# Unpowered thumb prosthesis with hand socket

**Who needs it, and why**
- Clinics fit it to people who have lost a thumb near its root joint (the CMC joint) and do manual work.
- They lift, carry and grip tools all day, with no time to charge or nurse a device.
- We expect 300 a year.

**What it does**
- The wearer sets the thumb with the other hand or against a table. It then holds its position unaided.
- Swing about the CMC joint: at least 45°, settable every 5° or finer.
- Turn about the thumb's root: at least 35° in all.
- Bend at the knuckle: at least 55°, settable every 8° or finer. The tip bends too.
- One simple action opens the thumb again.
- Pressing buttons and switches with up to 20 N must not unlock it.
- The tip works a touchscreen.

**Loads**
- Hook grip near the thumb's root: 68 kg, lifted and carried.
- Tip, with the thumb half bent: 18 kg.
- Twist at the root: 8 N m.
- Push at the root, along or across its swing: 667 N.
- Straight pull on the mounting: 1,334 N.

**Fit and size**
- The socket follows a scan of each wearer's hand, which we supply.
- Knuckle 37 mm from the CMC joint; thumb 59 mm from knuckle to tip.
- The clinic can shift the thumb's resting bend by at least 25° in all.
- Beyond the knuckle, no wider than 20 mm, for work gloves.
- Complete mass: 180 g at most.

**Surroundings and care**
- Sweat, rain, grit, and daily washing with soap.
- Skin contact to ISO 10993.
- About 100 changes of position a day for two years.
- The thumb's worn grip surfaces can be changed without a workshop.

**Design reasoning**

**1. What 68 kg does at the root of a thumb**

I split the thumb into 36.5 mm from knuckle to tip joint and 22.4 mm beyond. A handle in hook grip lies about 17 mm past the knuckle, so 667 N × 17 mm = 11.3 N m tries to straighten the thumb.

At the tip, with both joints bent 39°, the lever is 36.5 × cos 39° + 17 = 45 mm. There 8 N m allows 176 N, or 18 kg. With the thumb straight the lever is 53.5 mm, and the same moment allows only 150 N.

No axis has a motor, so each one that the wearer sets needs a lock that beats these loads and a release that the other hand can work.

**2. Swinging about a joint inside the hand**

The swing must centre on the wearer's CMC joint, where no hinge can go. A hinge pin on the socket, 31 mm out, would leave a 6 mm arm to the knuckle. Over 27° the knuckle would move 3 mm, where a natural one moves 17 mm.

So a rail of 34 mm outer radius curves round the joint, and a carriage hooks under both its edges. Flat pads near the carriage's ends bear on the rail.

A friction clamp would need 667 / 0.15 = 4.4 kN. Teeth need only a light spring. The rail has grooves every 3°, and 19 locks give 54°. Two opposed pawls each block one direction and end in a paddle. The wearer presses the paddle behind the travel, and the other pawl clicks over the teeth. A pawl leans 50° to the rail at its nose, so it carries at least 667 / cos 50° = 1,040 N. On its 2 mm dowel, in double shear, that is 165 MPa.

**3. A turn that unlocks by a push**

A dome turns on an 8 mm post on the carriage. Two dogs inside it sit in gates at −20°, 0° and +20°. At 8 N m each dog carries 8,000 / (2 × 8.6) = 465 N.

Pushing the dome down frees it, which saves another button. The spring decides what counts as a push. Its 1.1 mm wire gives 5.07 N/mm and is squeezed from 11 to 5.7 mm, so it holds with 27 N. The dogs clear after 1 mm, at 32 N.

**4. A knuckle in the same place as the post**

A plain hinge pin would have to lie above the post's retainer, whose top is 9.4 mm over the dome's centre. That puts the knuckle well beyond the 37 mm asked for. Instead a toothed track curves over the dome, and the proximal segment slides round it on hooks 2 mm thick. Its centre is the dome's own.

A brake at 15 mm radius would need 11,300 / (0.15 × 15) = 5 kN of clamping. The ratchet has 11 locks, 6.5° apart. Its teeth take 11,300 / 14.4 = 785 N, which is 785 / cos 37° = 980 N along the leaning pawl. That is 156 MPa of shear in the lever's 2 mm dowel.

The thumb bends with a push. An oval button lifts the pawl lever, and a sprung ball holds it clear. Bending past the last lock lifts it too, so a table edge will do. A return spring then opens the thumb, and a barb on the link re-engages the lever near the straight end.

**5. One lock for two joints**

A lock at the tip joint would need its own release. A single link from the track to the distal segment bends the tip as the knuckle bends. The return spring sits round the tip axle and straightens both. Under 18 kg at the tip the link pulls with 176 × 17 / 7.9 = 380 N and adds 380 × 12.3 = 4.7 N m to the knuckle's 8 N m. So the ratchet's worst load is 12.7 N m, which puts 175 MPa on the lever's dowel.

**6. Steel where the thumb locks**

Grade 2 titanium is lighter and suits sweat, but it yields at about 275 MPa. The paddle springs' holes reach into the post's root and leave it about 45 mm³ of section modulus with the dome turned 20°. In hook grip it sees 11,300 / 45 = 250 MPa before any notch effect. Rail, carriage, dome, track, lever and proximal segment are therefore 420 stainless, hardened to 48–50 HRC and thinly chromed. I hollow the proximal segment to save mass. The distal segment is titanium.

**7. A socket that is different every time**

A carbon laminate would be stronger, but needs a mould and hand lay-up for each wearer. I print the frame in PA12 powder from a model redrawn to each scan. The wall starts at 1.8 mm and thickens to as much as 9 mm inside the upper rim.

Two steel brackets are potted in from the hand side. Each bears on about 140 mm² of nylon and leans 47°, so the 1,334 N pull puts up to 667 / cos 47° = 980 N on it, or 7 MPa.

A 1.5 mm silicone liner lies against the skin. It is post-cured, and held by one screw in a moulded-in anchor. A slit in the back, closed by a strap, lets the hand in.

**Making 300 a year**
- Milled: rail, carriage, paddles, brackets, track, lever and both segments. Casting tools make little sense at this number, and the teeth need cut accuracy. Inside corners take a cutter's radius.
- Turned: dome (then milled), retainer, axle, axle cap, liner anchor.
- Ground after hardening: the post, the dome's bore, the retainer's seat and the axle's bore.
- Laser-cut flat: link and end stop (then countersunk).
- Cut from tape: strap and hook pad.
- Pressed in moulds: grip patch, grip band and tip pad, with one mould each for all wearers. The liner's tools are printed for each wearer.
- Coiled or bent from wire: the springs.
- Bought: ISO 14581 screws, M4 liner screw, ISO 8734 dowels, one spring pin, latch ball and set screw.
- Cables and hoses: none.

**Assembly and service**
1. Bond brackets, patch, hook pad and strap to the frame. Fold in the liner and screw it fast.
2. Feed the proximal segment onto the track. Pin the link and lever, then load the latch.
3. Fit the band, return spring, distal segment and axle. Pin the link to the distal segment and snap in the tip pad.
4. Spring and pin the paddles in the carriage. Bond the dowels, because a press fit would strain the thin ears.
5. Slide the carriage onto the rail with both paddles held down. Add dome spring, dome and retainer.
6. Screw the track to the dome in one of three positions, 14° apart.
7. Screw the rail and end stop to the brackets, then proof-load. Grease and threadlocker go on as the parts go together.

Four M3 screws take the whole mechanism off the socket. The band stretches off and the pad snaps out by hand.

**Check against the brief**
- Swing: met, 54° in 3° steps, where 45° in 5° steps would do.
- Turn: met, 40° against at least 35°.
- Knuckle: met, 65° in 6.5° steps; the limits are 55° and 8°. The tip follows.
- Holding its position: **missed on all three axes**. The turn holds only up to the push named below. The swing holds until a paddle is knocked: its spring gives 5 N × 5 mm, so about 3 N at 8.5 mm starts to lift the pawl, and about 6 N frees the swing one way. A knock could so cost the wearer his or her grip on a tool: the carriage needs a guard round each paddle that admits only a fingertip, and its room beside the hand and the fully bent thumb, with the dome turned, has to be worked out. The knuckle is locked against opening only, so a push on the thumb's back bends it further, and past the last lock opens it. The tooth that trips the lever there must go, and the buyer has yet to say whether a one-way lock will do. If not, the knuckle needs a second pawl that blocks bending.
- Resting bend: met, 2 × 14° = 28° for 25°.
- Fit to the scan: not shown yet. The model holds one hand as a table of points, which must be redrawn from each scan.
- Lengths: met, 37 mm as asked and 58.9 mm for 59 mm.
- Width: met, 17 mm of the 20 mm allowed, over the axle's caps. Whether the dome, about 22 mm wide, counts as the knuckle itself is to be asked of the buyer.
- Buttons at 20 N: met. The dome stirs at 27 N, or 24 N with a spring 10% weak. The price is that any push above about 32 N along the dome's axis frees the turn. In the two straighter mountings, a heavy grip with the thumb open pushes that way too. That could drop the load, so the dome needs a catch that blocks its stroke until the other hand frees it, at the cost of the button I had saved and with its room still to be found between paddles and track.
- Hook grip, 68 kg: **missed as a carried load**. The post's 250 MPa is far under the steel's 1,200, with notch and fatigue still to be worked out, but I estimate 45–50 MPa in the frame against about 48 MPa for PA12. That is a short peak with no margin, to be proof-tested. Loads carried for long should stay under about 18 kg. The frame must become a carbon laminate, worked out for 68 kg carried for long, with a back that still flexes open at the slit and a glass face wherever sweat could corrode steel against carbon. That brings back the mould and hand lay-up for each wearer.
- Tip, 18 kg half bent: to be tested. Straight, keep to 15 kg.
- Twist of 8 N m, 667 N pushes and 1,334 N pull: to be tested. The dowels, at up to 175 MPa of about 700 in shear, have room to spare, but at 8 N m I estimate up to 910 MPa in the gates' rims, in steel that yields at about 1,200. Their life under repeated twists needs a sum first.
- Mass: to be weighed. The budget is 140 g, and solid steel in the base may bring it to about 160 g. Whatever guards, catch and laminate add has to fit into the 20 g that remain.
- Opening in one action: to be tested. The button releases the thumb, but the return needs grease, because dry friction could hold the guide.
- Touchscreen: to be tested. The pad is conductive and touches the metal, but nylon and liner insulate the thumb from the hand. If the metal alone is too little, a conductor must reach the skin.
- Skin contact, sweat, rain, washing, grit and two years' wear: to be tested. Sweat can pit 420 steel where chrome is worn or, as on the dowels, missing, so a coating or alloy has to be chosen before that. The bearings are open, so they rinse out but need fresh grease.
- Grip surfaces: met for band and pad.
- Clearance of the fully bent thumb from the hand may fall to about 0.3 mm, so each wearer's frame needs checking, and cutting back where printing tolerance would close the gap.

The model below still has the nylon frame, the bare paddles, a dome without its catch and a knuckle that a push can open. All four hold up its release, because each could make a wearer drop what he or she carries.

design.py (build123d, millimetres) builds the pieces and their assembly, and ends with product, the parts list, where each made piece names the folder of its shop programs. Its other words: bodies: what moves as one, the first standing still; joins: how the copies of a body hold; joints: a tree, each at 0 in the pose drawn; after: joints that move first; holds_by: the pair that keeps a setting, or hand, or load; stops: copies that meet at the end of a range; loops: pins that close a linkage; followers: pushed along until they touch; springs: their two ends; order: each copy with the way it comes from, and how far; show: about six seconds of the product at work; stands: false if it is held, hung or bolted down; mounted: what a wall, door or bench holds; yearly: how many are made in a year; spec: the ratings, loads, sizes and flows of such a product; turn: leaves its place by turning; drives: what moves each axis; tools: tool points with their payload. Part 1 of 2:

FILE: design.py
"""Unpowered: every axis is set by hand and locks itself."""
from functools import cache
from math import acos, atan2, ceil, cos, degrees, floor, hypot, radians, sin, sqrt, tan

from build123d import *


# ---------------------------------------------------------------- pose
CMC = (-30, 0, 46.3)  # virtual centre of the rail, at the wearer's carpometacarpal joint
RAIL_TURNS = (-28, 55, -7.5)  # the rail's set on the socket, about z, x and z
ABDUCTION, FLEXION, TIP_ANGLE = 9, 39, 39  # third lock off centre; five teeth from straight, against the dome's axis; distal against proximal segment

# ---------------------------------------------------------------- socket
LINER_WALL, LINER_GAP = 1.5, 0.05
HAND = {  # the frame's outside: at each height, points from the thumb side over the palm and round the back
    0: [(-32.5, -11), (-30, -19.5), (-21, -24), (-8, -24), (5, -23), (19, -25), (33, -23), (39.5, -11), (34, 5), (14, 13), (-9, 13), (-25, 3)],
    12: [(-41, -8), (-38, -19), (-26, -25), (-11, -24), (4, -22), (20, -24), (36, -22), (44.5, -9), (39, 8), (17, 17), (-12, 17), (-34, 7)],
    24: [(-53, -5), (-47.5, -19), (-33, -27), (-14, -25), (3, -21), (21, -23), (36, -21), (47, -8), (41, 9), (18, 19), (-15, 20), (-44, 11)],
    36: [(-60, -3), (-53.5, -19), (-34, -29), (-15, -26), (2, -21), (21, -22), (38, -20), (48, -7), (43, 10), (19, 19.5), (-17, 21.5), (-50, 14)],
    48: [(-63, -1), (-55, -19), (-34, -30), (-16, -26), (1, -20), (22, -20), (40, -18), (52, -5), (45, 11), (20, 21), (-17, 23.5), (-51, 17)],
    60: [(-56, 3), (-51, -14), (-35, -25), (-18, -23), (0, -18), (22, -18), (41, -16), (54, -3), (47, 13), (21, 23), (-16, 27), (-47, 22)],
    72: [(-51, 9), (-44, -5), (-32, -13), (-17, -15), (0, -14), (22, -16), (41, -15), (54, -2), (47, 14), (21, 24), (-14, 31), (-42, 27)],
    84: [(-47, 15), (-40, 4.5), (-29, -2.5), (-16, -6.5), (0, -11), (22, -14), (41, -14), (54, -2), (47, 14), (21, 24), (-13, 33), (-39, 31)],
    96: [(-46, 17), (-38, 7), (-27, 0), (-15, -5), (0, -10), (22, -14), (41, -14), (54, -2), (47, 14), (21, 24), (-13, 33), (-38, 32)],
}  # above the rail the palm falls back to the index knuckle, so that the fully bent thumb passes in front of the hand
WALL = {
    0: [2, 2, 2, 2, 2, 2.5, 3, 2.5, 1.8, 1.8, 1.8, 1.8],
    12: [1.8, 1.8, 1.8, 2, 2.5, 2.5, 3, 2.5, 1.8, 1.8, 1.8, 1.8],
    24: [1.8, 1.8, 1.8, 2, 3, 3, 2, 2, 1.8, 1.8, 1.8, 1.8],
    36: [2, 1.8, 1.8, 2.5, 4.5, 4.5, 3, 2, 1.8, 1.8, 1.8, 1.8],
    48: [5.5, 3.5, 2.5, 4, 6, 5, 5.5, 5.5, 2.5, 2, 2, 2],
    60: [5.5, 3.5, 3.5, 7, 9, 7.5, 8, 7, 3, 2, 2, 4],
    72: [7.5, 3.5, 2.5, 5, 8, 6.5, 6, 3, 2.5, 2, 2.5, 7],
    84: [7.5, 3.5, 2.5, 4, 6, 6, 5, 2.5, 2.5, 2, 2.5, 6.5],
    96: [7.5, 3.5, 2.5, 4, 6, 6, 5, 2.5, 2.5, 2, 2.5, 6.5],
}
RELIEFS, RELIEF_LIP = [(9, 74, 34, 28), (5, -2, 28, 23)], 4  # the back is cut away over the knuckles' tendons and at the wrist: x, z and half axes; the liner stands out by the lip
FRAME_TOP = [(-68, 66), (-52, 77), (-40, 82), (-32, 81), (-21, 73.5), (-13, 65.5), (-6, 60.5), (2, 58.5), (11, 59), (21, 61.5), (30, 64), (40, 65.5), (50, 64.5), (60, 62)]
FRAME_BOTTOM = [(-68, 12), (-42, 4), (-30, 1.3), (-22, 4.7), (-14, 10), (-6, 14.5), (2, 17), (9, 16), (17, 12.7), (25, 8.6), (31, 6), (38, 5), (60, 9)]
RIM_ROUND, WINDOW_ROUND = (1, 1.5), 0.8  # the outer edges of the lower rim, the upper rim and the window
LINER_TOP = [(-68, 72), (-46, 84), (-30, 87.3), (-21, 85.3), (-13, 81.5), (-5, 78), (5, 76), (18, 74.5), (32, 73), (44, 71.8), (60, 70.5)]
LINER_BOTTOM = [(-68, 8), (-40, 0.5), (-27, -0.4), (-14, 3.5), (-5, 6.3), (5, 8.3), (11, 8), (17, 5.5), (23, 1.7), (29, -0.4), (37, 1.5), (60, 8)]
WINDOW_TURN, WINDOW_FROM, WINDOW_LIP = 45, 26, 2.2  # the window faces the little finger's side of the palm
WINDOW = [(26, 54.5), (19, 54), (13.5, 51.5), (9, 44.5), (6, 33), (6, 25), (8.5, 19.5), (13, 16), (19, 13.7), (24, 15.5), (26, 22), (27.5, 32), (30, 42), (32.5, 49), (31, 53)]
PATCH = [(-7, 55.5), (-11, 53), (-13.3, 48), (-14, 40), (-12.6, 33), (-9, 27.7), (-3, 25.5), (6, 24), (15, 21.5), (21.5, 18.7), (25.5, 18.3), (27.3, 20.5), (26.7, 27), (27, 36), (29, 44),
         (32.3, 51.5), (36, 58), (35, 60.3), (31, 60.3), (24, 58.4), (14, 56), (3, 55.4)]
PATCH_SUNK, PATCH_PROUD, PATCH_SEAM = 0.7, 0.1, 0.4
PATCH_BED = 0.01 - PATCH_SUNK  # on its film of glue
GRID_PITCH, GRID_LEAN, STUD_FOOT, STUD_TOP, STUD_HEIGHT = 3.45, 9, 3.3, 2, 0.45
ANCHOR_AT = (15.2, 42)  # x and z of the liner's screw
ANCHOR_D, ANCHOR_FLANGE_D, ANCHOR_FLANGE_T, ANCHOR_LENGTH = 6, 12, 1, 4.1  # the screw seats on its boss, and ends within its flange
ANCHOR_KEYS, ANCHOR_KEY_R, ANCHOR_KEY_D = 4, 4.5, 1.5  # holes in the flange, which the silicone runs through
ANCHOR_PAD_D, ANCHOR_COVER = 16, 1  # the flange is embedded in a pad on the liner's outside, so that the skin side stays smooth
PLINTH_R, PLINTH_HALF, PLINTH_ARC, PLINTH_FLARE, PLINTH_ROLL = 30.6, 8, 49, 8, 9  # the frame's ridge under the rail
PLINTH_SLOPES = (1.3, 1.6)  # run over rise of its lower and upper flank
BED_HALF = 4.6  # the rib on that ridge, on which the rail's web lies from foot to foot
SLIT_X, SLIT_W = -5, 10  # opening in the back, for putting the socket on
STRAP_R, STRAP_BACK, STRAP_LEAN, STRAP_T, STRAP_W, STRAP_Z = 160, 23.2, 6, 1.5, 20, 33
STRAP_FROM, STRAP_TO, STRAP_TIP_SLANT = -8, 22.6, 7  # degrees round STRAP_R from the slit; the end is cut aslant
HOOK_PAD_FROM, HOOK_PAD_TO, HOOK_PAD_T = 2, 13.5, 1  # hook tape beyond the slit, which the strap's loop side closes on
BRACKET_R, BRACKET_T, BRACKET_W, BRACKET_IN, BRACKET_OUT, BRACKET_FIT = 27.6, 1.5, 17, 7.5, 4.5, 0.1  # curved like the rail: the two clamp the wall between them
BOSS_L, BOSS_W = 6, 10.4

# ---------------------------------------------------------------- rail
RAIL_R, RAIL_T, RAIL_HALF, RAIL_ARC, RAIL_CORNER = 34, 2.8, 6.1, 53, 2
FLANGE_T, WEB_HALF = 1.5, 5
RAIL_PITCH, RAIL_LOCKS, RAIL_GROOVES, RACK_HALF, GROOVE_DEPTH = 3, 19, 25, 4.4, 0.65
FOOT_ANGLE, FOOT_SOLE, FOOT_SCREW_Y = 47, 31, 2.8
STOP_SEAT, STOP_T, STOP_IN, STOP_OUT, STOP_HALF, LUG_TOP, LUG_FOOT = 33.6, 1.5, 4.4, 3.3, 5.85, 0.6, 1.4
NAIL_GRIP = (-4, -2.9, -3.6, 0)  # recess in the end stop
RAIL_RUN_ON = 0.75  # lug and end stop stand so many degrees past the last locks, so that both pawls drop in there
RAIL_TRAVEL, RAIL_UNDER = RAIL_PITCH * (RAIL_LOCKS - 1) / 2, RAIL_R - RAIL_T

# ---------------------------------------------------------------- carriage, paddles and dome, about the dome's centre
DOME_AT = 37  # from the CMC centre
CAR_HALF, CAR_CHEEK, CAR_SHOULDER, CAR_TOP, CAR_ROUND = 7, 7.7, -1.8, 1.3, 9.7
EAR_X, EAR_Y, EAR_BOTTOM, EAR_CHAMFER = 9, 5.45, -2.1, 1
EAR_LEAD = 0.25  # the lead-in for a paddle's pin ends just above the shoulder
GUIDE_TILT, GUIDE_PAD, GUIDE_PLAY, T_CUTTER_R = 10, 2.5, 0.05, 3  # the greased guide bears on a short flat pad at each end, tangent to the rail
POST_D, POST_PLAY, POST_TOP, POST_THREAD, POST_FILLET = 8, 0.04, 8.2, 3.1, 0.3  # the dome's greased journal
DRUM_R, RIM_R, RIM_Z, RIM_ARC, GATE_W = 7.6, 9.1, (-0.3, 1), 35, 1.6  # a rim on each side of the carriage has three gates for a dog of the dome
RIM_FOOT, GATE_FLARE, DOG_FILLET = 8, 30, 0.8  # gates and dogs are round-nosed wedges, so that the dogs and the rim's teeth are thickest at their roots
DOG_PLAY, DOG_Z, DOG_WAY, DOG_CUTTER_R = 0.05, (-0.4, 0.7), (6.1, 2.5), 3.5  # the way for the rim above a dog: its T-slot cutter's y, its top and its radius
PAWL_PIVOT, PAWL_BOSS, PAWL_HALF, PAWL_LIFT = (6.9, -0.5), 1.6, 2.1, 15  # load draws the nose in, by 5 degrees
PAWL_BACK, PAWL_TOE, PAWL_TOE_T, PAWL_HEEL = -2.05, 0.6, 0.7, 4.4
PAWL_SPRING_X, PAWL_SPRING_TOP, PAWL_SPRING_SEAT = 1.9, 3.2, 3
PADDLE_TOP = [(6.6, 1.2), (12.2, 1.1), (17.4, -0.9)]
PADDLE_T, PADDLE_NECK, PADDLE_HORN = 1.5, 13.1, (11.9, 7.2)
DOME_R, DOME_INNER, DOME_SKIRT, DOME_WINDOW_HALF, DOME_WINDOW_TOP, DOME_WINDOW_FROM = 12, 10, -1.5, 8.35, 5.3, 4.8
DOME_RUN_ON = 1.3  # the windows meet the carriage's ears so many degrees past the outer locks, so that the dogs find their gates
DOME_STROKE, DOME_LOCK, DOME_CEILING, HUB_D, SPRING_ROOM, CROWN_D = 1.3, 20, 7, 10.2, 2.55, 9.9
RETAINER_D, RETAINER_T, RETAINER_RIM, RETAINER_FLAT = 9.6, 1.2, 0.7, 5.8
MOUNT_ROWS, MOUNT_X = (53, 67, 81), 2.7  # three mounting positions on each side of the dome
FRONT_X = 2.2  # the holes on the palm side lie closer together
NOTCH_ANGLE, NOTCH_FLOOR = 38, 10.75  # the link and its barb dip into the dome at full flexion
EYE_NOTCH = (-12, -9, 4)  # a step behind the crown takes the link's eye in the pre-extended mounting: two y and floor, leaning like that notch

# ---------------------------------------------------------------- thumb: y toward the palm, z from the knuckle centre to the tip; angles from z toward y
TRACK_R, TRACK_HALF, TRACK_FROM, TRACK_TO, REBATE_R, REBATE_X, TRACK_SEAT = 15.2, 5.3, -63, 92, 14, 4.3, 14.3
TRACK_SOLE, FRONT_SEAT, FRONT_SEAT_D = 11.6, 14.55, 4  # the sole covers the dome's crown; the front screws lie sunk under the guide
LEDGE_X, LEDGE_ARC, REBATE_END = (2.7, 3.6), (-44, -31), -43  # beside the last teeth, at the back foot
STOP_ARC, STOP_BEHIND = 5, 0.6  # the pawl carries the straight thumb; a bridge across each rebate lies so many degrees further on, as a guard
TOOTH_TIP, TOOTH_ROOT, TOOTH_HALF, TOOTH_PITCH, THUMB_LOCKS, TOOTH_LEAN, NOSE_ANGLE = 14.8, 14.1, 3.4, 6.5, 11, 33, -33
TRIP_R, TRIP_ANGLE, TRIP_TRAVEL, TRIP_HALF = 15.9, -18, 4.5, 2  # the tooth that trips the lever at full flexion
STRAIGHT = FLEXION - 5 * TOOTH_PITCH  # the first lock, far enough from the link's dead centre for the return spring to reach it
BACK_STOP, FULL_FLEXION = STRAIGHT - STOP_BEHIND, STRAIGHT + TOOTH_PITCH * (THUMB_LOCKS - 1)
PROXIMAL_L, DISTAL_L, HEAD_R, HEAD_HALF = 36.5, 22.4, 5.7, 6.05
PROXIMAL = [  # z, half width, back, palm, squareness of back and palm
    (9, 7.9, -10.2, 8.8, 4.4, 4), (13, 7.7, -9.1, 8.4, 3.8, 4), (17, 7.2, -7.8, 8, 2.8, 3.8), (21, 6.8, -7.1, 8, 2.4, 3.6), (25, 6.9, -7.1, 8, 2.4, 3.5),
    (29, 7.2, -6.6, 7.8, 2.6, 3.3), (33, 7.3, -5.9, 7.4, 3.8, 3.2), (37, 7.3, -5.4, 7, 6, 3.5)]
FOOT_R, FOOT_ENDS, HOOK_RUN = 12.7, (-31, 28), 2.8
HOOK_R, HOOK_BEVEL = 11.9, (6.2, 4)  # the hooks are thicker than the cheeks' edge: a bevel from this x, and over so many degrees at each end
HOOKS = ((-22.5, 8.5), (19, 9))  # middle and half length, in degrees, of the hooks under the track's rails
HOOK_LIP, HOOK_ROOF = REBATE_R - GUIDE_PLAY, TRACK_R + GUIDE_PLAY  # each lip is curved like the rail, and bears along its whole length; the roof over it is flat
ROOM_HALF, ROOM_FLOOR, ROOM_END = 2.25, 6, 28.6
LINK_WAY, CLEVIS_WAY, CLEVIS_NOOK = (1.1, 2.9), (2.65, 26.4, 32.6), (0.6, 30.8)  # half width and floor; half width and two z; floor and top of its deep end
FOOT_HOLLOW, PLATE_HOLLOW, BUTTON_HOLLOW = (5.2, -1.7, 2.6, 25.2), (4.2, 16.4, 20, 5.6), (4.5, 26.3, 29.4, 3.7)  # the segment is semi-hollow: half width, two sides and floor of each pocket
HEAD_HOLLOW, HEAD_WEB = (3.95, 1.7, 220, 390), -2.1  # a curved slot behind the far cheek of the fork: radius, width and two angles; the x of its floor
LEVER_PIVOT, LEVER_HALF, LEVER_BELLY, PLATE_HALF, PLATE_Z, PLATE_UNDER = (-3.8, 22.3), 2.1, -2.3, 4.1, (13.7, 20.6), -5.5
NOSE_HALF, NOSE_PLAY, LEVER_SEAM, LEVER_SWING, LEVER_LIFT = 2.6, 0.06, 0.15, 0.5, 10.5  # a tooth lifts the lever by 4.3 degrees, and it latches open beyond 7
BUTTON_Z, BUTTON_HALF, BUTTON_LONG, BUTTON_FLOOR = 28.3, 4.8, 3.4, -3.3
DIP_R, DIP_AT = 5, (-10.3, 32)  # the finger's dip above the button: a ball's radius, y and z
DIMPLE_ANGLE, DIMPLE_D, DIMPLE_DEPTH = 41, 0.5, 0.15  # three rows on the knuckle
RIDGE_R, RIDGE_OVER, RIDGE_FLANK, RIDGE_LAND = 7, 7, 45, 7  # the latch's cam: steep on its closed side, nearly level on its open side
LATCH_LEAN, LATCH_X, LATCH_BALL, LATCH_BORE, LATCH_L, LATCH_MOUTH = 31, -4.1, 2, 2.05, 4.6, 19  # its bore points at the lever's pivot and passes beside the axle
WING_X, WING_Z, WING_ROOM = -4.4, 27.3, (-4.6, 26.4, 29.4, 0.5)  # the wing under the button that carries the cam; its room's x, two z and floor
RESET_AT, RESET_PIN_D, RESET_BOSS, RESET_WAY = (3.9, 23.05), 1, 1.2, 1.3  # a pin across the lever's arms, put in through a hole under the band
BARB = [(8.2, 0.8), (9.8, 3.1), (10.2, 3.1), (10.2, 0.8)]  # along and off the link: it lifts that pin from 15 degrees of flexion down, and unlatches the lever at 12
BAND_LOW, BAND_HIGH = [(-10, 21.9), (-2.5, 19.6), (10, 17)], [(-10, 24.8), (-3, 23.9), (3, 25), (6.5, 27), (10, 27.3)]
BAND_SUNK, BAND_PROUD, BAND_STRETCH, BAND_RIBS = 0.5, 0.4, 0.2, (20, 22.4, 24.8)
BAND_SWELL = [0.7] * len(PROXIMAL)  # the band is thicker on the palm side
LINK_ROOT, LINK_ARM, LINK_T, LINK_HALF, LINK_EYE, LINK_SLOT = (13.1, 2.75), (8.5, 63), 1.5, 0.8, 1.6, 1.7  # radius and angle of its pins in track, between two gaps, and distal segment
DISTAL = [  # as PROXIMAL, from the tip hinge
    (0, 7.5, -6.2, 8, 5, 4), (3, 7.5, -5.3, 8, 4.6, 3.6), (6, 7.4, -4.1, 7.8, 4.2, 3.2), (9, 7, -3, 7.3, 4, 3), (12, 6.6, -2.6, 6.7, 3.8, 2.8), (15, 6.3, -2.5, 6.1, 3.6, 2.6),
    (17.5, 5.9, -2.5, 5.4, 3.4, 2.5), (19.5, 5.3, -2.45, 4.5, 3.1, 2.4), (21, 4.3, -2.3, 3.2, 2.8, 2.3), (21.9, 2.9, -1.9, 1.7, 2.5, 2.2), (DISTAL_L, 1.1, -1.1, 0.2, 2.2, 2.2)]
FORK_HALF, FORK_FLOOR, CHEEK_R, CHEEK_OUT, HEEL_Y, BELLY_Y, BELLY_Z, NAIL_Z, NAIL_DEPTH = 6.2, 6, 5.9, 7.2, 5.3, 7.2, 7.2, 12.4, 0.3
CLEVIS_R, CLEVIS_HALF, CLEVIS_EDGE, CLEVIS_ROOT = 1.8, 2.5, 0.5, 9  # a rounded heel that runs into the belly at this z, with the link's eye sunk in it
BEAK_L, BEAK_Y = 0.8, -2.9  # the back's edge comes to a point over the knuckle
PAD_START, PAD_LEAN, PLUG_AT, PLUG_SIZE, PLUG_BEAD = (4.4, 9.5), 19, 4.8, (7, 6.6, 2.8), (0.8, 1.2)
PAD_SWELL = [2.8, 2.8, 2.8, 2.8, 2.8, 2.4, 1.7, 1, 0.5, 0.2, 0]  # the pad's pulp, by row of DISTAL: with the band it meets a flat object before the heel does
PAD_HEEL = (6, 2.6)  # height of the pad over its seat, and the radius of its lower end
AXLE_D, CAP_D, CAP_T, CAP_EDGE, CAP_SEAT_D, CAP_GAP = 4, 10, 1.3, 0.6, 8, 0.25  # a blade goes into the gap under a cap, to prise it off
AXLE_PLAY, AXLE_BORE, CAP_STUD, CAP_PRESS, ARBOR_R = 0.04, 2.5, 5.5, 0.02, 3.1
LEAD_IN, KNOCK_OUT = 0.3, 1.2  # a fit's chamfer, and the way for a punch behind a pin
LINK_PIN_D, LEVER_PIN_D, PADDLE_PIN_D, DOWEL_PLAY, DOWEL_RUN, THUMB_PIN_L, PADDLE_PIN_L = 1.5, 2, 2, 0.05, 0.1, 8, 10  # link, lever and paddles turn on ISO 8734 dowels
LEVER_PIN_FACE, LEVER_PIN_SPOT, DOWEL_LEAD = 4.1, 3, 0.2  # a spot face under the band, at each end of the lever's pin
COIL_R, COIL_WIRE, COIL_PITCH, COIL_X, COIL_START, COIL_END, COIL_TURNS, COIL_LEGS, COIL_PRELOAD = 4.35, 0.8, 0.81, -0.75, 230, -50, 7, (3, 6.8), 68
COIL_SLOT = (2.1, -4.4, 1, 3.4, -1.2)  # for its free leg: width beside the leg; y and height over the hinge on the back, and the same on the palm side, where it clears the leg at full flexion
COIL_NOTCH_W, COIL_NOTCH_FROM = 2.6, 31  # for the return spring's fixed leg, which bears at its tip; it begins so many degrees past the coil's start


def polar(r, angle):
    return r * sin(radians(angle)), r * cos(radians(angle))


def step(point, length, angle):
    return point[0] + polar(length, angle)[0], point[1] + polar(length, angle)[1]


def link_pins(flexion):
    """The link's pins in the proximal segment's y and z, and the angle of the arm from the tip hinge to the upper one."""
    root = polar(LINK_ROOT[0], LINK_ROOT[1] - flexion)
    reach, arm = hypot(root[0], root[1] - PROXIMAL_L), LINK_ARM[0]
    angle = degrees(atan2(root[0], root[1] - PROXIMAL_L)) % 360 - degrees(acos((reach**2 + arm**2 - LINK_L**2) / (2 * reach * arm)))
    return root, step((0, PROXIMAL_L), arm, angle), angle


def link_lean(flexion):
    root, top, _ = link_pins(flexion)
    return degrees(atan2(top[0] - root[0], top[1] - root[1]))


LINK_L = (Vector(step((0, PROXIMAL_L), LINK_ARM[0], LINK_ARM[1] + TIP_ANGLE)) - Vector(polar(LINK_ROOT[0], LINK_ROOT[1] - FLEXION))).length
CLEVIS = polar(*LINK_ARM)
TIP_RANGE = [link_pins(f)[2] - LINK_ARM[1] for f in (BACK_STOP, FULL_FLEXION + TRIP_TRAVEL)]
LINK_LEAN = link_lean(FULL_FLEXION + TRIP_TRAVEL)
GUIDE = (RAIL_R - FLANGE_T - GUIDE_PLAY) * cos(radians(GUIDE_PAD)), RAIL_R + GUIDE_PLAY  # lip and roof of the carriage's T-slots
GUIDE_RELIEF = (RAIL_R - FLANGE_T - GUIDE_PLAY) * cos(radians(GUIDE_TILT - GUIDE_PAD)) - DOME_AT  # the lips between their pads
PAWL_CEILING = PAWL_PIVOT[1] + (PAWL_PIVOT[0] - PAWL_TOE) * sin(radians(PAWL_LIFT)) + (PAWL_BACK - PAWL_PIVOT[1]) * cos(radians(PAWL_LIFT))  # stops the lifted toe
GATE_FLOOR, RETAINER_TOP = RIM_FOOT + 0.02, POST_TOP + RETAINER_T
MOUNT_HOLES = [Rot(side * row, 0, 0) * Pos(k * x, 0, sqrt(DOME_R**2 - x**2)) for side, x in ((1, MOUNT_X), (-1, FRONT_X)) for row in MOUNT_ROWS for k in (1, -1)]
RAIL_ROOTS = [RAIL_PITCH * (k - (RAIL_GROOVES - 1) / 2) for k in range(RAIL_GROOVES)]
TRACK_ROOTS = [NOSE_ANGLE + STRAIGHT + k * TOOTH_PITCH for k in range(-2, THUMB_LOCKS)]  # two gaps lie behind the first lock
TRIP_FACE = FULL_FLEXION + TRIP_ANGLE + 0.5
TRACK_SCREWS = ((-MOUNT_ROWS[0], TRACK_SEAT, MOUNT_X), (MOUNT_ROWS[2], FRONT_SEAT, FRONT_X))  # angle, seat and x: the pre-flexed mounting
DIMPLES = [(k - 5, y, sqrt(HEAD_R**2 - y**2)) for y in (-0.9, 0, 0.9) for k in range(8)]
COIL_SWEEP = 360 * COIL_TURNS + (COIL_END + TIP_ANGLE - COIL_START) % 360
COIL_LEG_X = COIL_X + COIL_PITCH * COIL_SWEEP / 360
COIL_BED_X, COIL_BED_R = COIL_X - COIL_WIRE / 2 - 0.05, COIL_R + 0.65
COIL_NOTCH = (step((0, PROXIMAL_L), ARBOR_R + COIL_NOTCH_W / 2 + 0.05, COIL_START - COIL_NOTCH_FROM),
              step(step((0, PROXIMAL_L), COIL_R + (COIL_WIRE - COIL_NOTCH_W) / 2, COIL_START), COIL_LEGS[0], COIL_START - 90))
RIDGE = step(LEVER_PIVOT, RIDGE_R, LATCH_LEAN - RIDGE_OVER)
BALL_AT = RIDGE_R * cos(radians(RIDGE_OVER)) + (LATCH_BALL / 2 - RIDGE_R * sin(radians(RIDGE_OVER)) * sin(radians(RIDGE_FLANK))) / cos(radians(RIDGE_FLANK))  # from the lever's pivot
LATCH_SEAT = BALL_AT + LATCH_BALL / 2 + LATCH_L  # the tip of the set screw
SPRINGS = {  # wire, outer diameter, active coils, free and fitted length; all springs are stress-relieved after winding
    "Paddle spring": (0.45, 2.8, 5, 6.15, PAWL_SPRING_TOP - PAWL_BACK),
    "Dome spring": (1.1, 13, 1.5, 11, DOME_CEILING - CAR_TOP),  # it keeps the dogs in their gates while the thumb presses on things; its ends are ground flat
    "Latch spring": (0.25, 1.9, 9, 7.4, LATCH_L),
}
SCREWS = {2: (3.8, 0.3, 1.75), 2.5: (4.7, 0.4, 2.4), 3: (5.5, 0.4, 2.8)}  # ISO 14581: head, its rim above the cone, and six-lobe recess
PITCH = {2: 0.4, 2.5: 0.45, 3: 0.5, 4: 0.7}
DRILL_POINT = tan(radians(31))  # height of a 118 degree point, for each unit of radius
BOTTOM, TOP = (Align.CENTER, Align.CENTER, Align.MIN), (Align.CENTER, Align.CENTER, Align.MAX)


# ---------------------------------------------------------------- helpers
def sector(inner, outer, start, end):
    """Part of a ring, between two angles from the sketch's y toward its x."""
    with BuildSketch() as ring:
        with BuildLine():
            arcs = [ThreePointArc(polar(r, start), polar(r, (start + end) / 2), polar(r, end)) for r in (inner, outer)]
            Line(arcs[0] @ 0, arcs[1] @ 0)
            Line(arcs[0] @ 1, arcs[1] @ 1)
        make_face()
    return ring.sketch


def outline(*points):
    """A polygon whose normal is +z, whichever way round its corners are listed."""
    area = sum(a[0] * b[1] - a[1] * b[0] for a, b in zip(points, points[1:] + points[:1]))
    return Face(Wire.make_polygon(points if area > 0 else points[::-1]))


def between(low, high):
    """The face between two smooth lines that run the same way."""
    with BuildSketch() as strip:
        with BuildLine():
            Spline(*low)
            Line(low[-1], high[-1])
            Spline(*high[::-1])
            Line(high[0], low[0])
        make_face()
    return strip.sketch


def oval(points, grow=0):
    """A smooth closed outline through the points, moved outward by grow."""
    ring = [Vector(p) for p in points]
    ways = [(ring[(k + 1) % len(ring)] - p).normalized() + (p - ring[k - 1]).normalized() for k, p in enumerate(ring)]
    return Face(Wire([Edge.make_spline([p + Vector(w.Y, -w.X).normalized() * grow for p, w in zip(ring, ways)], periodic=True)]))


def across(face, x0, x1):
    """A side view (y, z), extruded from x0 to x1."""
    with BuildPart() as prism:
        extrude(Plane.YZ.offset(x0) * face, amount=x1 - x0, dir=(1, 0, 0))
    return prism.part


def along(face, y0, y1):
    """A front view (x, z), extruded from y0 to y1."""
    with BuildPart() as prism:
        extrude(Plane.XZ.offset(-y0) * face, amount=y1 - y0, dir=(0, 1, 0))
    return prism.part


def block(x0, x1, y0, y1, z0, z1):
    return Solid.make_box(x1 - x0, y1 - y0, z1 - z0, Plane((x0, y0, z0)))


def disc(centre, radius):
    return Face(Wire.make_circle(radius, Plane(Vector(centre))))


def pocket(x0, x1, y0, y1, radius):
    """A rectangle with a cutter's corners."""
    with BuildSketch() as plan:
        with Locations(((x0 + x1) / 2, (y0 + y1) / 2)):
            RectangleRounded(x1 - x0, y1 - y0, radius)
    return plan.sketch


def upright(face, z0, z1):
    """A plan (x, y), extruded from z0 to z1."""
    with BuildPart() as prism:
        extrude(Plane.XY.offset(z0) * face, amount=z1 - z0, dir=(0, 0, 1))
    return prism.part


def turned(*profile):
    """A solid of revolution about z, from corners (r, z)."""
    return Solid.revolve(Plane.XZ * outline(*profile), 360, Axis.Z)


def tapped(depth):
    """A blind M2.5 hole, up from z = 0."""
    return turned((0, 0), (1.25, 0), (1.25, depth), (1.025, depth), (1.025, depth + 0.9), (0, depth + 1.3))


def bore(d, half, lead=LEAD_IN):
    """A hole along z between faces at -half and half, with a lead-in at each."""
    r, mouth = d / 2, d / 2 + lead
    return turned((0, -half - 0.5), (mouth + 0.5, -half - 0.5), (r, lead - half), (r, half - lead), (mouth + 0.5, half + 0.5), (0, half + 0.5))


def drilled(d, depth):
    """A blind hole, down from z = 0 and open above it, with the drill's point."""
    return turned((0, 2), (d / 2, 2), (d / 2, -depth), (0, -depth - d / 2 * DRILL_POINT))


def pin_hole(d, face, length, out, lead=LEAD_IN):
    """The hole for a pin that lies about z = 0: a lead-in at the face, a shoulder to stop on, and a way for a punch that ends at -out."""
    r, small = d / 2, KNOCK_OUT / 2
    return turned((0, face + 0.01), (r + lead, face + 0.01), (r + lead, face), (r, face - lead), (r, -length / 2), (small, -length / 2 - (r - small) * DRILL_POINT), (small, -out), (0, -out))


def countersunk(size, depth, mouth=None):
    """The room for an ISO 14581 screw whose cone ends at z = 0; mouth is the diameter of a counterbore above it."""
    head, shank = SCREWS[size][0] / 2, size / 2 + 0.1
    wide = mouth / 2 if mouth else head
    return turned((0, 2), (wide, 2), (wide, wide - head), (shank, shank - head), (shank, -depth), (0, -depth))


@cache
def hand(grow=0.0, inside=False):
    """The frame's outside or inside."""
    rows, ribs = [[Vector(x, y, z) for x, y in row] for z, row in HAND.items()], []
    for i in range(len(rows[0])):
        points = []
        for k, row in enumerate(rows):
            p = row[i]
            way = (row[(i + 1) % len(row)] - p).normalized() + (p - row[i - 1]).normalized()
            out = way.cross(rows[min(k + 1, len(rows) - 1)][i] - rows[max(k - 1, 0)][i]).normalized()
            points.append(p + Vector(out.X, out.Y) * ((grow - inside * WALL[p.Z][i]) / (1 - out.Z**2)))
        ribs.append(Edge.make_spline(points, parameters=list(HAND)))
    sections = [[rib.intersect(Plane.XY.offset(z)).vertex() for rib in ribs[-4:] + ribs[:-4]] for z in range(0, max(HAND) + 1, 6)]
    return Solid.make_loft([Wire([Edge.make_spline([Vector(p) for p in row], periodic=True, parameters=list(range(len(row) + 1)))]) for row in sections])


def hollow(depth=0.0):
    """The frame's inside, or the surface that lies depth within it."""
    return hand(-depth, True)


def on_palm(x, z, grow=0.0):
    """The plane that touches the socket's palm side at x and z."""
    skin = max(hand(grow).faces(), key=lambda f: f.area)
    point = min((p for p, _ in skin.find_intersection_points(Axis((x, -60, z), (0, 1, 0)))), key=lambda p: p.Y)
    normal = skin.normal_at(point)
    row = Vector(cos(radians(GRID_LEAN)), 0, -sin(radians(GRID_LEAN)))
    return Plane(point, x_dir=row - normal * row.dot(normal), z_dir=normal)


def segment(rows, grow=0.0, swells=None):
    """The smooth outside of a thumb segment, through rounded-square sections; swells raise the middle of its palm side, row by row."""
    wires = []
    for (z, half, back, palm, square_back, square_palm), swell in zip(rows, swells or [0] * len(rows)):
        points = []
        for k in range(32):
            x, y = polar(1, -k * 360 / 32)
            n = square_palm if y > 0 else square_back
            r = (abs(x) ** n + abs(y) ** n) ** (-1 / n)
            points.append((r * x * (half + grow), (back + palm) / 2 + r * y * ((palm - back) / 2 + grow) + swell * max(y, 0) ** 3, z))
        wires.append(Wire([Edge.make_spline(points, periodic=True, parameters=list(range(33)))]))
    return Solid.make_loft(wires)


def window(grow):
    return Rot(0, 0, WINDOW_TURN) * along(oval(WINDOW, grow), -60, -WINDOW_FROM)


def reliefs(grow):
    with BuildSketch() as view:
        for x, z, wide, high in RELIEFS:
            with Locations((x, z)):
                Ellipse(wide + grow, high + grow)
    return [along(face, 2, 50) for face in view.faces()]


def anchor_pad(grow):
    """The liner's pad round the anchor's flange, and the frame's recess for it."""
    top, r = ANCHOR_COVER - ANCHOR_LENGTH + grow, ANCHOR_PAD_D / 2 + grow
    return on_palm(*ANCHOR_AT) * turned((0, top), (r, top), (r + 2, top - 4), (0, top - 4))


def band_zone(lower=0):
    return across(between([(y, z - lower) for y, z in BAND_LOW], BAND_HIGH), -10, 10)


def t_slot(half, start, end, z0, z1):
    """What a T-slot cutter sweeps between two walls at x = -half and half, going from y = start to end."""
    return upright(pocket(-half, half, min(start, end) - T_CUTTER_R, max(start, end) + T_CUTTER_R, T_CUTTER_R), z0, z1)


def wedge(nose, tip):
    """A wedge that widens outward along y from tip; nose is the diameter of its round end."""
    near = step((0, tip + nose / 2), nose / 2, 90 + GATE_FLARE)
    far = step(near, 3, GATE_FLARE)
    with BuildSketch() as plan:
        with BuildLine():
            ThreePointArc((-near[0], near[1]), (0, tip), near)
            Polyline(near, far, (-far[0], far[1]), (-near[0], near[1]))
        make_face()
    return plan.sketch


def lever_outline(grow=0.0, swing=0.0):
    """Plate, neck and button of the release lever, seen from the back; swing is the room that their upper edges need."""
    with BuildSketch() as view:
        half, top = PLATE_HALF + grow, PLATE_Z[1] + grow + swing
        add(outline((-half, 8), (half, 8), (half, top - 1.1), (half - 1.1, top), (1.1 - half, top), (-half, top - 1.1)))
        with Locations((0, (top + BUTTON_Z) / 2 - 1)):
            Rectangle(2 * (LEVER_HALF + grow), BUTTON_Z - top + 2)
        with Locations((0, BUTTON_Z + swing / 2)):
            Ellipse(BUTTON_HALF + grow + swing / 6, BUTTON_LONG + grow + swing / 2)
        fillet([v for v in view.vertices() if 9 < v.Y < BUTTON_Z - 1 and abs(v.X) < LEVER_HALF + grow + 0.01], 0.65)
    return view.sketch


def fork_at(angle):
    """The place of the distal segment in the proximal one."""
    return Pos(0, 0, PROXIMAL_L) * Rot(-angle, 0, 0)


RAIL = Pos(*CMC) * Rot(0, 0, RAIL_TURNS[0]) * Rot(RAIL_TURNS[1], 0, 0) * Rot(0, 0, RAIL_TURNS[2])
STRAP = Pos(SLIT_X, STRAP_BACK, STRAP_Z) * Rot(-STRAP_LEAN, 0, 0) * Pos(0, -STRAP_R, 0)  # the centre of the strap's curve
ACROSS = Rot(0, 90, 0)
FEET = [Rot(0, side * FOOT_ANGLE, 0) for side in (1, -1)]
ENDS = [FEET[0], FEET[1] * Rot(0, 0, 180)]  # the feet, each with x outward
PAD_SEAT = Pos(0, *PAD_START) * Rot(PAD_LEAN - 90, 0, 0)  # z out of the pad's seat, -y toward the tip
LATCH = Pos(LATCH_X, *LEVER_PIVOT) * Rot(-LATCH_LEAN, 0, 0)  # z from the lever's pivot along the latch's bore


# ---------------------------------------------------------------- socket
def bracket_shape(grow, under):
    """Boss and curved plate, about the middle of a foot's sole, down to the radius under."""
    plan = pocket(-BRACKET_IN - grow, BRACKET_OUT + grow, -BRACKET_W / 2 - grow, BRACKET_W / 2 + grow, 3)
    with BuildPart() as shape:
        add(upright(plan, 0, FOOT_SOLE) & along(disc((0, 0), BRACKET_R + grow), -BRACKET_W, BRACKET_W))
        add(upright(pocket(-BOSS_L / 2 - grow, BOSS_L / 2 + grow, -BOSS_W / 2 - grow, BOSS_W / 2 + grow, 2), 0, FOOT_SOLE + 5 * grow))
        add(along(disc((0, 0), under), -BRACKET_W, BRACKET_W), mode=Mode.SUBTRACT)
    return Pos(0, 0, -FOOT_SOLE) * shape.part


def make_bracket():
    with BuildPart() as bracket:
        add(bracket_shape(0, BRACKET_R - BRACKET_T))
        with Locations((0, FOOT_SCREW_Y), (0, -FOOT_SCREW_Y)):
            Hole(3 / 2)  # M3
    return bracket.part


def plinth():
    top, low, half = PLINTH_R, PLINTH_R - PLINTH_FLARE, PLINTH_HALF
    with BuildSketch() as section:
        add(outline((-half - PLINTH_SLOPES[0] * PLINTH_FLARE, low), (half + PLINTH_SLOPES[1] * PLINTH_FLARE, low), (half, top), (-half, top)))
        fillet(vertices().group_by(Axis.Y)[-1], 7)
    face = Plane.YZ * section.sketch.face()
    roll = Rot(0, PLINTH_ARC, 0) * Solid.revolve(face, 60, Axis((0, 0, top - PLINTH_ROLL), (0, 1, 0)))
    with BuildPart() as ridge:
        revolve(Rot(0, -PLINTH_ARC, 0) * face, Axis.Y, 2 * PLINTH_ARC)
        add([roll, roll.mirror(Plane.YZ)])
        bed = FOOT_ANGLE - degrees(acos(FOOT_SOLE / RAIL_UNDER)) - 0.5
        add(along(sector(top - 1, RAIL_UNDER, -bed, bed), -BED_HALF, BED_HALF))
    return RAIL * ridge.part


def strap_ring(inner, outer, start, end, height):
    return STRAP * upright(sector(STRAP_R + inner, STRAP_R + outer, start, end), -height / 2, height / 2)


def make_frame():
    trim = along(between(FRAME_BOTTOM, FRAME_TOP), -50, 50)
    with BuildPart() as frame:
        add(hand() & trim)
        for end, radius in zip((0, -1), RIM_ROUND):
            fillet(frame.edges().sort_by(Axis.Z)[end], radius)
        add(window(0), mode=Mode.SUBTRACT)
        fillet([e for e in frame.edges(Select.LAST) if e in frame.faces().sort_by(SortBy.AREA)[-1].edges()], WINDOW_ROUND)
        add(plinth() & trim)
        add([strap_ring(-6, 0, STRAP_FROM, -0.5, STRAP_W), strap_ring(-7, -HOOK_PAD_T, 0.5, HOOK_PAD_TO, STRAP_W)])  # seats of strap and hook pad
        add(hollow(), mode=Mode.SUBTRACT)
        add(along(oval(PATCH, PATCH_SEAM), -50, -10) - hand(-PATCH_SUNK), mode=Mode.SUBTRACT)
        add([*reliefs(0), anchor_pad(LINER_GAP)], mode=Mode.SUBTRACT)
        add(block(SLIT_X - SLIT_W / 2, SLIT_X + SLIT_W / 2, 0, 40, 0, 90), mode=Mode.SUBTRACT)
        for foot in ENDS:
            add(RAIL * foot * Pos(0, 0, FOOT_SOLE) * bracket_shape(BRACKET_FIT, BRACKET_R - 10), mode=Mode.SUBTRACT)
        with Locations(on_palm(*ANCHOR_AT)):
            Cylinder(ANCHOR_D / 2 + 0.1, 12, mode=Mode.SUBTRACT)
    return frame.part


def liner_blank():
    with BuildPart() as blank:
        add([hollow(LINER_GAP), anchor_pad(0)])
        add(along(between(LINER_BOTTOM, LINER_TOP), -50, 50), mode=Mode.INTERSECT)
        add([window(-WINDOW_LIP), *reliefs(-RELIEF_LIP)], mode=Mode.SUBTRACT)
    return blank.part


def anchor_room():
    """The anchor in its place, with its thread plugged."""
    return on_palm(*ANCHOR_AT) * Pos(0, 0, -ANCHOR_LENGTH) * anchor_blank()


def make_liner():
    with BuildPart() as liner:
        add(liner_blank())
        add([hollow(LINER_WALL), anchor_room()], mode=Mode.SUBTRACT)
    return liner.part


@cache
def palm(grow):
    """What lies behind the palm's surface, round the patch."""
    points = [[on_palm(x, z, grow).origin for z in range(14, 69, 6)] for x in range(-18, 43, 5)]
    return Solid.extrude(Face.make_surface_from_array_of_points(points, tol=0.005, max_deg=3), (0, 30, 0))


def patch_blank():
    """The patch's face with its grid of studs, solid behind."""
    field, places, slope = oval(PATCH, 0.8), [], (STUD_FOOT - STUD_TOP) / 2
    for i in range(-10, 8):
        for j in range(-9, 8):
            x, z = step(step(ANCHOR_AT, i * GRID_PITCH, 90 + GRID_LEAN), j * GRID_PITCH, GRID_LEAN)
            if field.is_inside((x, z, 0)) and (i, j) != (0, 0):
                places.append(on_palm(x, z, PATCH_PROUD).location * Pos(-STUD_FOOT / 2, STUD_FOOT / 2, -0.3) * Rot(90, 0, 0))
    with BuildPart() as blank:
        add(palm(PATCH_PROUD))
        with Locations(*places):
            add(Solid.make_wedge(STUD_FOOT, STUD_HEIGHT + 0.3, STUD_FOOT, slope, slope, slope + STUD_TOP, slope + STUD_TOP))
        add(along(oval(PATCH), -50, -10), mode=Mode.INTERSECT)
        with Locations(on_palm(*ANCHOR_AT)):
            Cylinder(ANCHOR_D / 2 + 0.1, 6, mode=Mode.SUBTRACT)
            Cylinder(8 / 2, 2, align=BOTTOM, mode=Mode.SUBTRACT)  # seat of the screw's head
    return blank.part


def make_grip_patch():
    with BuildPart() as patch:
        add(patch_blank())
        add(palm(PATCH_BED), mode=Mode.SUBTRACT)
    return patch.part


def anchor_blank():
    with BuildPart() as blank:
        Cylinder(ANCHOR_FLANGE_D / 2, ANCHOR_FLANGE_T, align=TOP)
        Cylinder(ANCHOR_D / 2, ANCHOR_LENGTH, align=BOTTOM)
        chamfer([blank.edges().sort_by(Axis.Z)[k] for k in (0, -1)], LEAD_IN)
        with PolarLocations(ANCHOR_KEY_R, ANCHOR_KEYS):
            Hole(ANCHOR_KEY_D / 2)
    return blank.part


def make_liner_anchor():
    with BuildPart() as anchor:
        add(anchor_blank())
        Hole(4 / 2)  # M4
    return anchor.part


def make_strap():
    with BuildPart() as strap:
        add(strap_ring(0, STRAP_T, STRAP_FROM, STRAP_TO, STRAP_W))
        with Locations(STRAP * Rot(0, 0, -STRAP_TO)):
            add(along(outline((0.01, STRAP_W / 2), (-STRAP_TIP_SLANT, -STRAP_W / 2 - 0.01), (2, -STRAP_W), (2, STRAP_W / 2)), STRAP_R - 5, STRAP_R + 5), mode=Mode.SUBTRACT)
    return strap.part


def make_hook_pad():
    with BuildPart() as pad:
        add(strap_ring(-HOOK_PAD_T, 0, HOOK_PAD_FROM, HOOK_PAD_TO, STRAP_W))
    return pad.part


# ---------------------------------------------------------------- base
def vee_corners(root_r, angle, lean, height):
    """A right-angled tooth gap; its flank toward smaller angles leans from the radius by lean."""
    root = polar(root_r, angle)
    return step(root, height / cos(radians(lean)), angle - lean), root, step(root, height / sin(radians(lean)), angle + 90 - lean)


RAIL_GAPS = [vee_corners(RAIL_R - GROOVE_DEPTH, angle, 45, GROOVE_DEPTH + 0.03) for angle in RAIL_ROOTS]
TRACK_GAPS = [vee_corners(TOOTH_ROOT, angle, TOOTH_LEAN, TOOTH_TIP - TOOTH_ROOT + 0.03) for angle in TRACK_ROOTS]

def make_rail():
    with BuildPart() as rail:
        add(along(sector(RAIL_R - FLANGE_T, RAIL_R, -RAIL_ARC, RAIL_ARC), -RAIL_HALF, RAIL_HALF))
        add(along(sector(RAIL_UNDER, RAIL_R - FLANGE_T, -RAIL_ARC, RAIL_ARC), -WEB_HALF, WEB_HALF))
        end = RAIL_R * sin(radians(RAIL_ARC - FOOT_ANGLE))
        for foot in ENDS:
            with Locations(foot):
                add(block(-end, end, -WEB_HALF, WEB_HALF, FOOT_SOLE, RAIL_UNDER + 1))
                add(block(0, 9, -9, 9, 25, 40) - upright(pocket(-9, end - 0.2, -RAIL_HALF, RAIL_HALF, RAIL_CORNER), 25, 40), mode=Mode.SUBTRACT)
        add([along(outline(*gap), -RACK_HALF, RACK_HALF) for gap in RAIL_GAPS], mode=Mode.SUBTRACT)
        with Locations(*FEET):
            add(block(-8, 8, -8, 8, STOP_SEAT, 40), mode=Mode.SUBTRACT)  # seats of the end stop and of the screws
        with Locations(FEET[1]):
            top = STOP_SEAT + STOP_T
            add(along(outline((STOP_IN, RAIL_R - 1), (STOP_IN, top), (STOP_IN - LUG_TOP, top), (STOP_IN - LUG_FOOT, STOP_SEAT)), -RACK_HALF, RACK_HALF))  # lug that stops the carriage
        for foot, head in zip(FEET, (STOP_SEAT + STOP_T, STOP_SEAT)):
            with Locations(*[foot * Pos(0, side * FOOT_SCREW_Y, head) for side in (1, -1)]):
                add(countersunk(3, 6), mode=Mode.SUBTRACT)
    return rail.part


def make_end_stop():
    with BuildPart() as stop:
        add(upright(pocket(-STOP_IN, STOP_OUT, -STOP_HALF, STOP_HALF, RAIL_CORNER - 0.2), -STOP_T, 0))
        with Locations((0, FOOT_SCREW_Y), (0, -FOOT_SCREW_Y)):
            add(countersunk(3, 3), mode=Mode.SUBTRACT)
        add(block(*NAIL_GRIP, -0.3, 0), mode=Mode.SUBTRACT)
    return stop.part


def post(stock=0.0):
    """The dome's journal, with a fillet at its root and a lead-in."""
    r = (POST_D - POST_PLAY) / 2 + stock
    with BuildPart() as journal:
        with BuildSketch(Plane.XZ):
            add(outline((0, 0), (r + POST_FILLET + 0.1, 0), (r + POST_FILLET + 0.1, CAR_TOP), (r, CAR_TOP), (r, POST_TOP - LEAD_IN), (r - LEAD_IN, POST_TOP), (0, POST_TOP)))
            fillet([v for v in vertices() if abs(v.X - r) < 0.01 and abs(v.Y - CAR_TOP) < 0.01], POST_FILLET)
        revolve(axis=Axis.Z)
    return journal.part


def make_carriage(stock=0.0):
    lip, roof = GUIDE
    slot, side = PAWL_HALF + 0.1, RAIL_HALF + GUIDE_PLAY
    with BuildSketch() as rim:
        add(sector(DRUM_R - 1, RIM_R, -RIM_ARC, RIM_ARC))
        with Locations(*[Rot(0, 0, k * DOME_LOCK) for k in (-1, 0, 1)]):
            add(wedge(GATE_W, GATE_FLOOR), mode=Mode.SUBTRACT)
    with BuildPart() as carriage:
        add(block(-CAR_HALF, CAR_HALF, -CAR_CHEEK, CAR_CHEEK, -8, CAR_SHOULDER))
        Cylinder(CAR_ROUND, 20, mode=Mode.INTERSECT)
        add(along(disc((0, -DOME_AT), RAIL_UNDER), -9, 9), mode=Mode.SUBTRACT)
        side_view = [(EAR_X, EAR_BOTTOM), (EAR_X, CAR_TOP - EAR_CHAMFER), (EAR_X - EAR_CHAMFER, CAR_TOP)]
        add(along(outline(*side_view, *[(-x, z) for x, z in side_view[::-1]]), -EAR_Y, EAR_Y))
        add([upright(disc((0, 0), DRUM_R), CAR_SHOULDER, CAR_TOP), post(stock)])
        add(block(-9, 9, -WEB_HALF - 0.1, WEB_HALF + 0.1, -8, GUIDE_RELIEF), mode=Mode.SUBTRACT)
        add(block(-9, 9, -side, side, GUIDE_RELIEF, GUIDE_RELIEF + 1.2), mode=Mode.SUBTRACT)
        add(block(-12, 12, -slot, slot, -8, PAWL_CEILING), mode=Mode.SUBTRACT)
        for turn in (0, 180):
            with Locations(Pos(0, 0, -DOME_AT) * Rot(0, 0, turn) * Rot(0, GUIDE_TILT, 0) * Rot(0, 0, -90)):
                add(t_slot(side, -RAIL_R * tan(radians(GUIDE_TILT)), 8, lip, roof), mode=Mode.SUBTRACT)
            with Locations(Rot(0, 0, turn)):
                add(upright(rim.sketch, *RIM_Z))
                add(upright(sector(DRUM_R - 1, RIM_FOOT, -RIM_ARC, RIM_ARC), CAR_SHOULDER, RIM_Z[0]))
                add(upright(pocket(PAWL_HEEL, 12, -slot, slot, 0.76), PAWL_CEILING, CAR_TOP), mode=Mode.SUBTRACT)
                add(upright(disc((PAWL_SPRING_X, 0), PAWL_SPRING_SEAT / 2), PAWL_CEILING, PAWL_SPRING_TOP), mode=Mode.SUBTRACT)
        with Locations(*[Pos(x, 0, PAWL_PIVOT[1]) * Rot(-90, 0, 0) for x in (PAWL_PIVOT[0], -PAWL_PIVOT[0])]):
            add(pin_hole(PADDLE_PIN_D + DOWEL_PLAY, EAR_Y, PADDLE_PIN_L, EAR_Y + 0.1, EAR_LEAD), mode=Mode.SUBTRACT)
        with Locations(Pos(0, 0, POST_TOP) * Rot(180, 0, 0)):
            add(tapped(POST_THREAD), mode=Mode.SUBTRACT)
    return carriage.part


def make_paddle():
    flank, sole = 2 * RAIL_PITCH, PAWL_BACK - PAWL_TOE_T
    tip = step((0, -DOME_AT), RAIL_R - GROOVE_DEPTH + 0.03, flank)
    front = step(tip, (sole - tip[1]) / cos(radians(flank - 45)), flank - 45)
    back = [step(PAWL_PIVOT, PAWL_BOSS - 0.05, -85), (PAWL_HEEL, PAWL_BACK), (PAWL_TOE, PAWL_BACK), (PAWL_TOE, sole)]  # the spring stands on the toe; the heel lies low, clear of the carriage
    under = [(x - 0.15 * k, z - PADDLE_T) for k, (x, z) in enumerate(PADDLE_TOP)]
    with BuildSketch() as arm:
        add(outline(tip, step(tip, 1.15, flank + 44), step(PAWL_PIVOT, PAWL_BOSS - 0.05, 165), *back, front))
        add(disc(PAWL_PIVOT, PAWL_BOSS))
        add(outline(step(PAWL_PIVOT, PAWL_BOSS, -35), PADDLE_TOP[0], (9, PADDLE_TOP[0][1]), (10.3, 0.1), step(PAWL_PIVOT, PAWL_BOSS, 135)))
    with BuildSketch() as plan:
        with BuildLine():
            horns = [(PADDLE_HORN[0], side * PADDLE_HORN[1]) for side in (1, -1)]
            Spline(horns[0], (15.4, 5.2), (17.1, 0), (15.4, -5.2), horns[1])
            Polyline(horns[1], (PADDLE_NECK, -PAWL_HALF), (0, -PAWL_HALF), (0, PAWL_HALF), (PADDLE_NECK, PAWL_HALF), horns[0])
        make_face()
        fillet([v for v in plan.vertices() if abs(v.Y) > 5], 0.4)
        fillet([v for v in plan.vertices() if abs(v.X - PADDLE_NECK) < 0.01], 0.8)
    with BuildPart() as paddle:
        add(along(between(under, PADDLE_TOP), -9, 9))
        add(upright(plan.sketch, -9, 9), mode=Mode.INTERSECT)
        add(along(arm.sketch, -PAWL_HALF, PAWL_HALF))
        add(along(disc(PAWL_PIVOT, (PADDLE_PIN_D + DOWEL_RUN) / 2), -9, 9), mode=Mode.SUBTRACT)
    return paddle.part


def make_dome():
    hub_bottom = CAR_TOP + DOME_STROKE
    with BuildPart() as room:
        Sphere(DOME_INNER)
        Cylinder(DOME_INNER, 5, align=TOP)
        Cylinder(HUB_D / 2 + SPRING_ROOM, DOME_CEILING, align=BOTTOM)
        add(block(-15, 15, -15, 15, -4, DOME_CEILING), mode=Mode.INTERSECT)
    with BuildSketch() as plan:
        add(wedge(GATE_W - DOG_PLAY, GATE_FLOOR + DOG_PLAY))
        add(sector(DOME_INNER + 0.02, DOME_R, -DOME_LOCK, DOME_LOCK))
        fillet(plan.vertices().sort_by_distance((0, DOME_INNER))[:2], DOG_FILLET)
    with BuildPart() as dog:  # it locks in a gate, and its tip runs on the rim's foot as a second bearing; a rib stays above the rim's way
        add(upright(plan.sketch, DOG_Z[0], DOME_CEILING))
        Sphere(DOME_R - 1, mode=Mode.INTERSECT)
        add(upright(disc((0, DOG_WAY[0]), DOG_CUTTER_R), DOG_Z[1], DOG_WAY[1]), mode=Mode.SUBTRACT)
    with BuildPart() as dome:
        Sphere(DOME_R)
        corner = sqrt(DOME_R**2 - DOME_WINDOW_HALF**2)
        skirt = pocket(-corner - 0.2, corner + 0.2, DOME_SKIRT, 20, 3) + pocket(-15, 15, 2, 20, 0.1)
        add(along(skirt, -15, 15), mode=Mode.INTERSECT)
        add(room.part, mode=Mode.SUBTRACT)
        for x0, x1 in ((DOME_WINDOW_FROM, 15), (-15, -DOME_WINDOW_FROM)):
            add(across(pocket(-DOME_WINDOW_HALF, DOME_WINDOW_HALF, -9, DOME_WINDOW_TOP, 1.6), x0, x1), mode=Mode.SUBTRACT)
        with Locations(Rot(0, 0, 0), Rot(0, 0, 180)):
            add(dog.part)
        journal, mouth = POST_D / 2, POST_D / 2 + POST_FILLET
        add(upright(disc((0, 0), HUB_D / 2), hub_bottom, DOME_CEILING))
        add(turned((0, hub_bottom), (mouth, hub_bottom), (journal, hub_bottom + POST_FILLET), (journal, POST_TOP), (CROWN_D / 2, POST_TOP), (CROWN_D / 2, 13), (0, 13)), mode=Mode.SUBTRACT)
        with Locations(Rot(-NOTCH_ANGLE, 0, 0)):
            add(block(-LINK_SLOT / 2, LINK_SLOT / 2, -5, 9, NOTCH_FLOOR, 13), mode=Mode.SUBTRACT)
            add(block(-LINK_SLOT / 2, LINK_SLOT / 2, *EYE_NOTCH, 13), mode=Mode.SUBTRACT)
        with Locations(*MOUNT_HOLES):
            Cylinder(2 / 2, 5.8, mode=Mode.SUBTRACT)  # M2
    return dome.part


def make_retainer():
    with BuildPart() as retainer:
        add(turned((0, POST_TOP), (RETAINER_D / 2, POST_TOP), (RETAINER_D / 2, POST_TOP + RETAINER_RIM), (RETAINER_FLAT / 2, RETAINER_TOP), (0, RETAINER_TOP)))
        with Locations((0, 0, RETAINER_TOP)):
            add(countersunk(2.5, 5), mode=Mode.SUBTRACT)
    return retainer.part


# ---------------------------------------------------------------- thumb
def make_track():
    trip, stop = TRIP_FACE, FOOT_ENDS[0] + BACK_STOP
    with BuildSketch() as rebate:  # it goes on behind the stop
        add(sector(TRACK_SOLE, REBATE_R, REBATE_END, stop - STOP_ARC))
        fillet(rebate.vertices(), 0.8)
    with BuildPart() as track:
        add(across(sector(10, TRACK_R, TRACK_FROM, TRACK_TO), -TRACK_HALF, TRACK_HALF))
        Sphere(DOME_R, mode=Mode.SUBTRACT)
        for x0, x1 in ((REBATE_X, 9), (-9, -REBATE_X)):
            add(across(sector(TRACK_SOLE, REBATE_R, stop, TRACK_TO + 5) + disc(step(polar(REBATE_R - 0.25, stop), 0.75, stop + 90), 0.78), x0, x1), mode=Mode.SUBTRACT)
            add(across(rebate.sketch, x0, x1), mode=Mode.SUBTRACT)
        add(across(sector(TOOTH_TIP, 17, -50, trip), -TOOTH_HALF, TOOTH_HALF), mode=Mode.SUBTRACT)
        add([across(outline(*gap), -TOOTH_HALF, TOOTH_HALF) for gap in TRACK_GAPS], mode=Mode.SUBTRACT)
        add(across(outline(polar(TOOTH_TIP, trip), polar(TRIP_R, trip), polar(TRIP_R, trip + 3), polar(TOOTH_TIP, trip + 10)), -TRIP_HALF, TRIP_HALF))
        add(across(sector(9, 17, LINK_ROOT[1] - 11.5, trip + 13), -LINK_SLOT / 2, LINK_SLOT / 2), mode=Mode.SUBTRACT)
        with Locations(Pos(0, *polar(*LINK_ROOT)) * ACROSS):
            add(pin_hole(LINK_PIN_D + DOWEL_PLAY, 9, THUMB_PIN_L, 9), mode=Mode.SUBTRACT)
        with Locations(Rot(MOUNT_ROWS[0], 0, 0)):
            add(block(-9, 9, -9, 9, TRACK_SEAT, 18), mode=Mode.SUBTRACT)
            add(block(-9, 9, -9, 0, 8, 18) - upright(pocket(-TRACK_HALF, TRACK_HALF, -2.4, 9, 1.6), 8, 18), mode=Mode.SUBTRACT)
        add([across(sector(TOOTH_ROOT - 0.1, TRACK_R, *LEDGE_ARC), *sorted(side * x for x in LEDGE_X)) for side in (1, -1)])
        for (angle, seat, x), mouth in zip(TRACK_SCREWS, (None, FRONT_SEAT_D)):
            with Locations(*[Rot(-angle, 0, 0) * Pos(side * x, 0, seat) for side in (1, -1)]):
                add(countersunk(2, 5, mouth), mode=Mode.SUBTRACT)
    return track.part
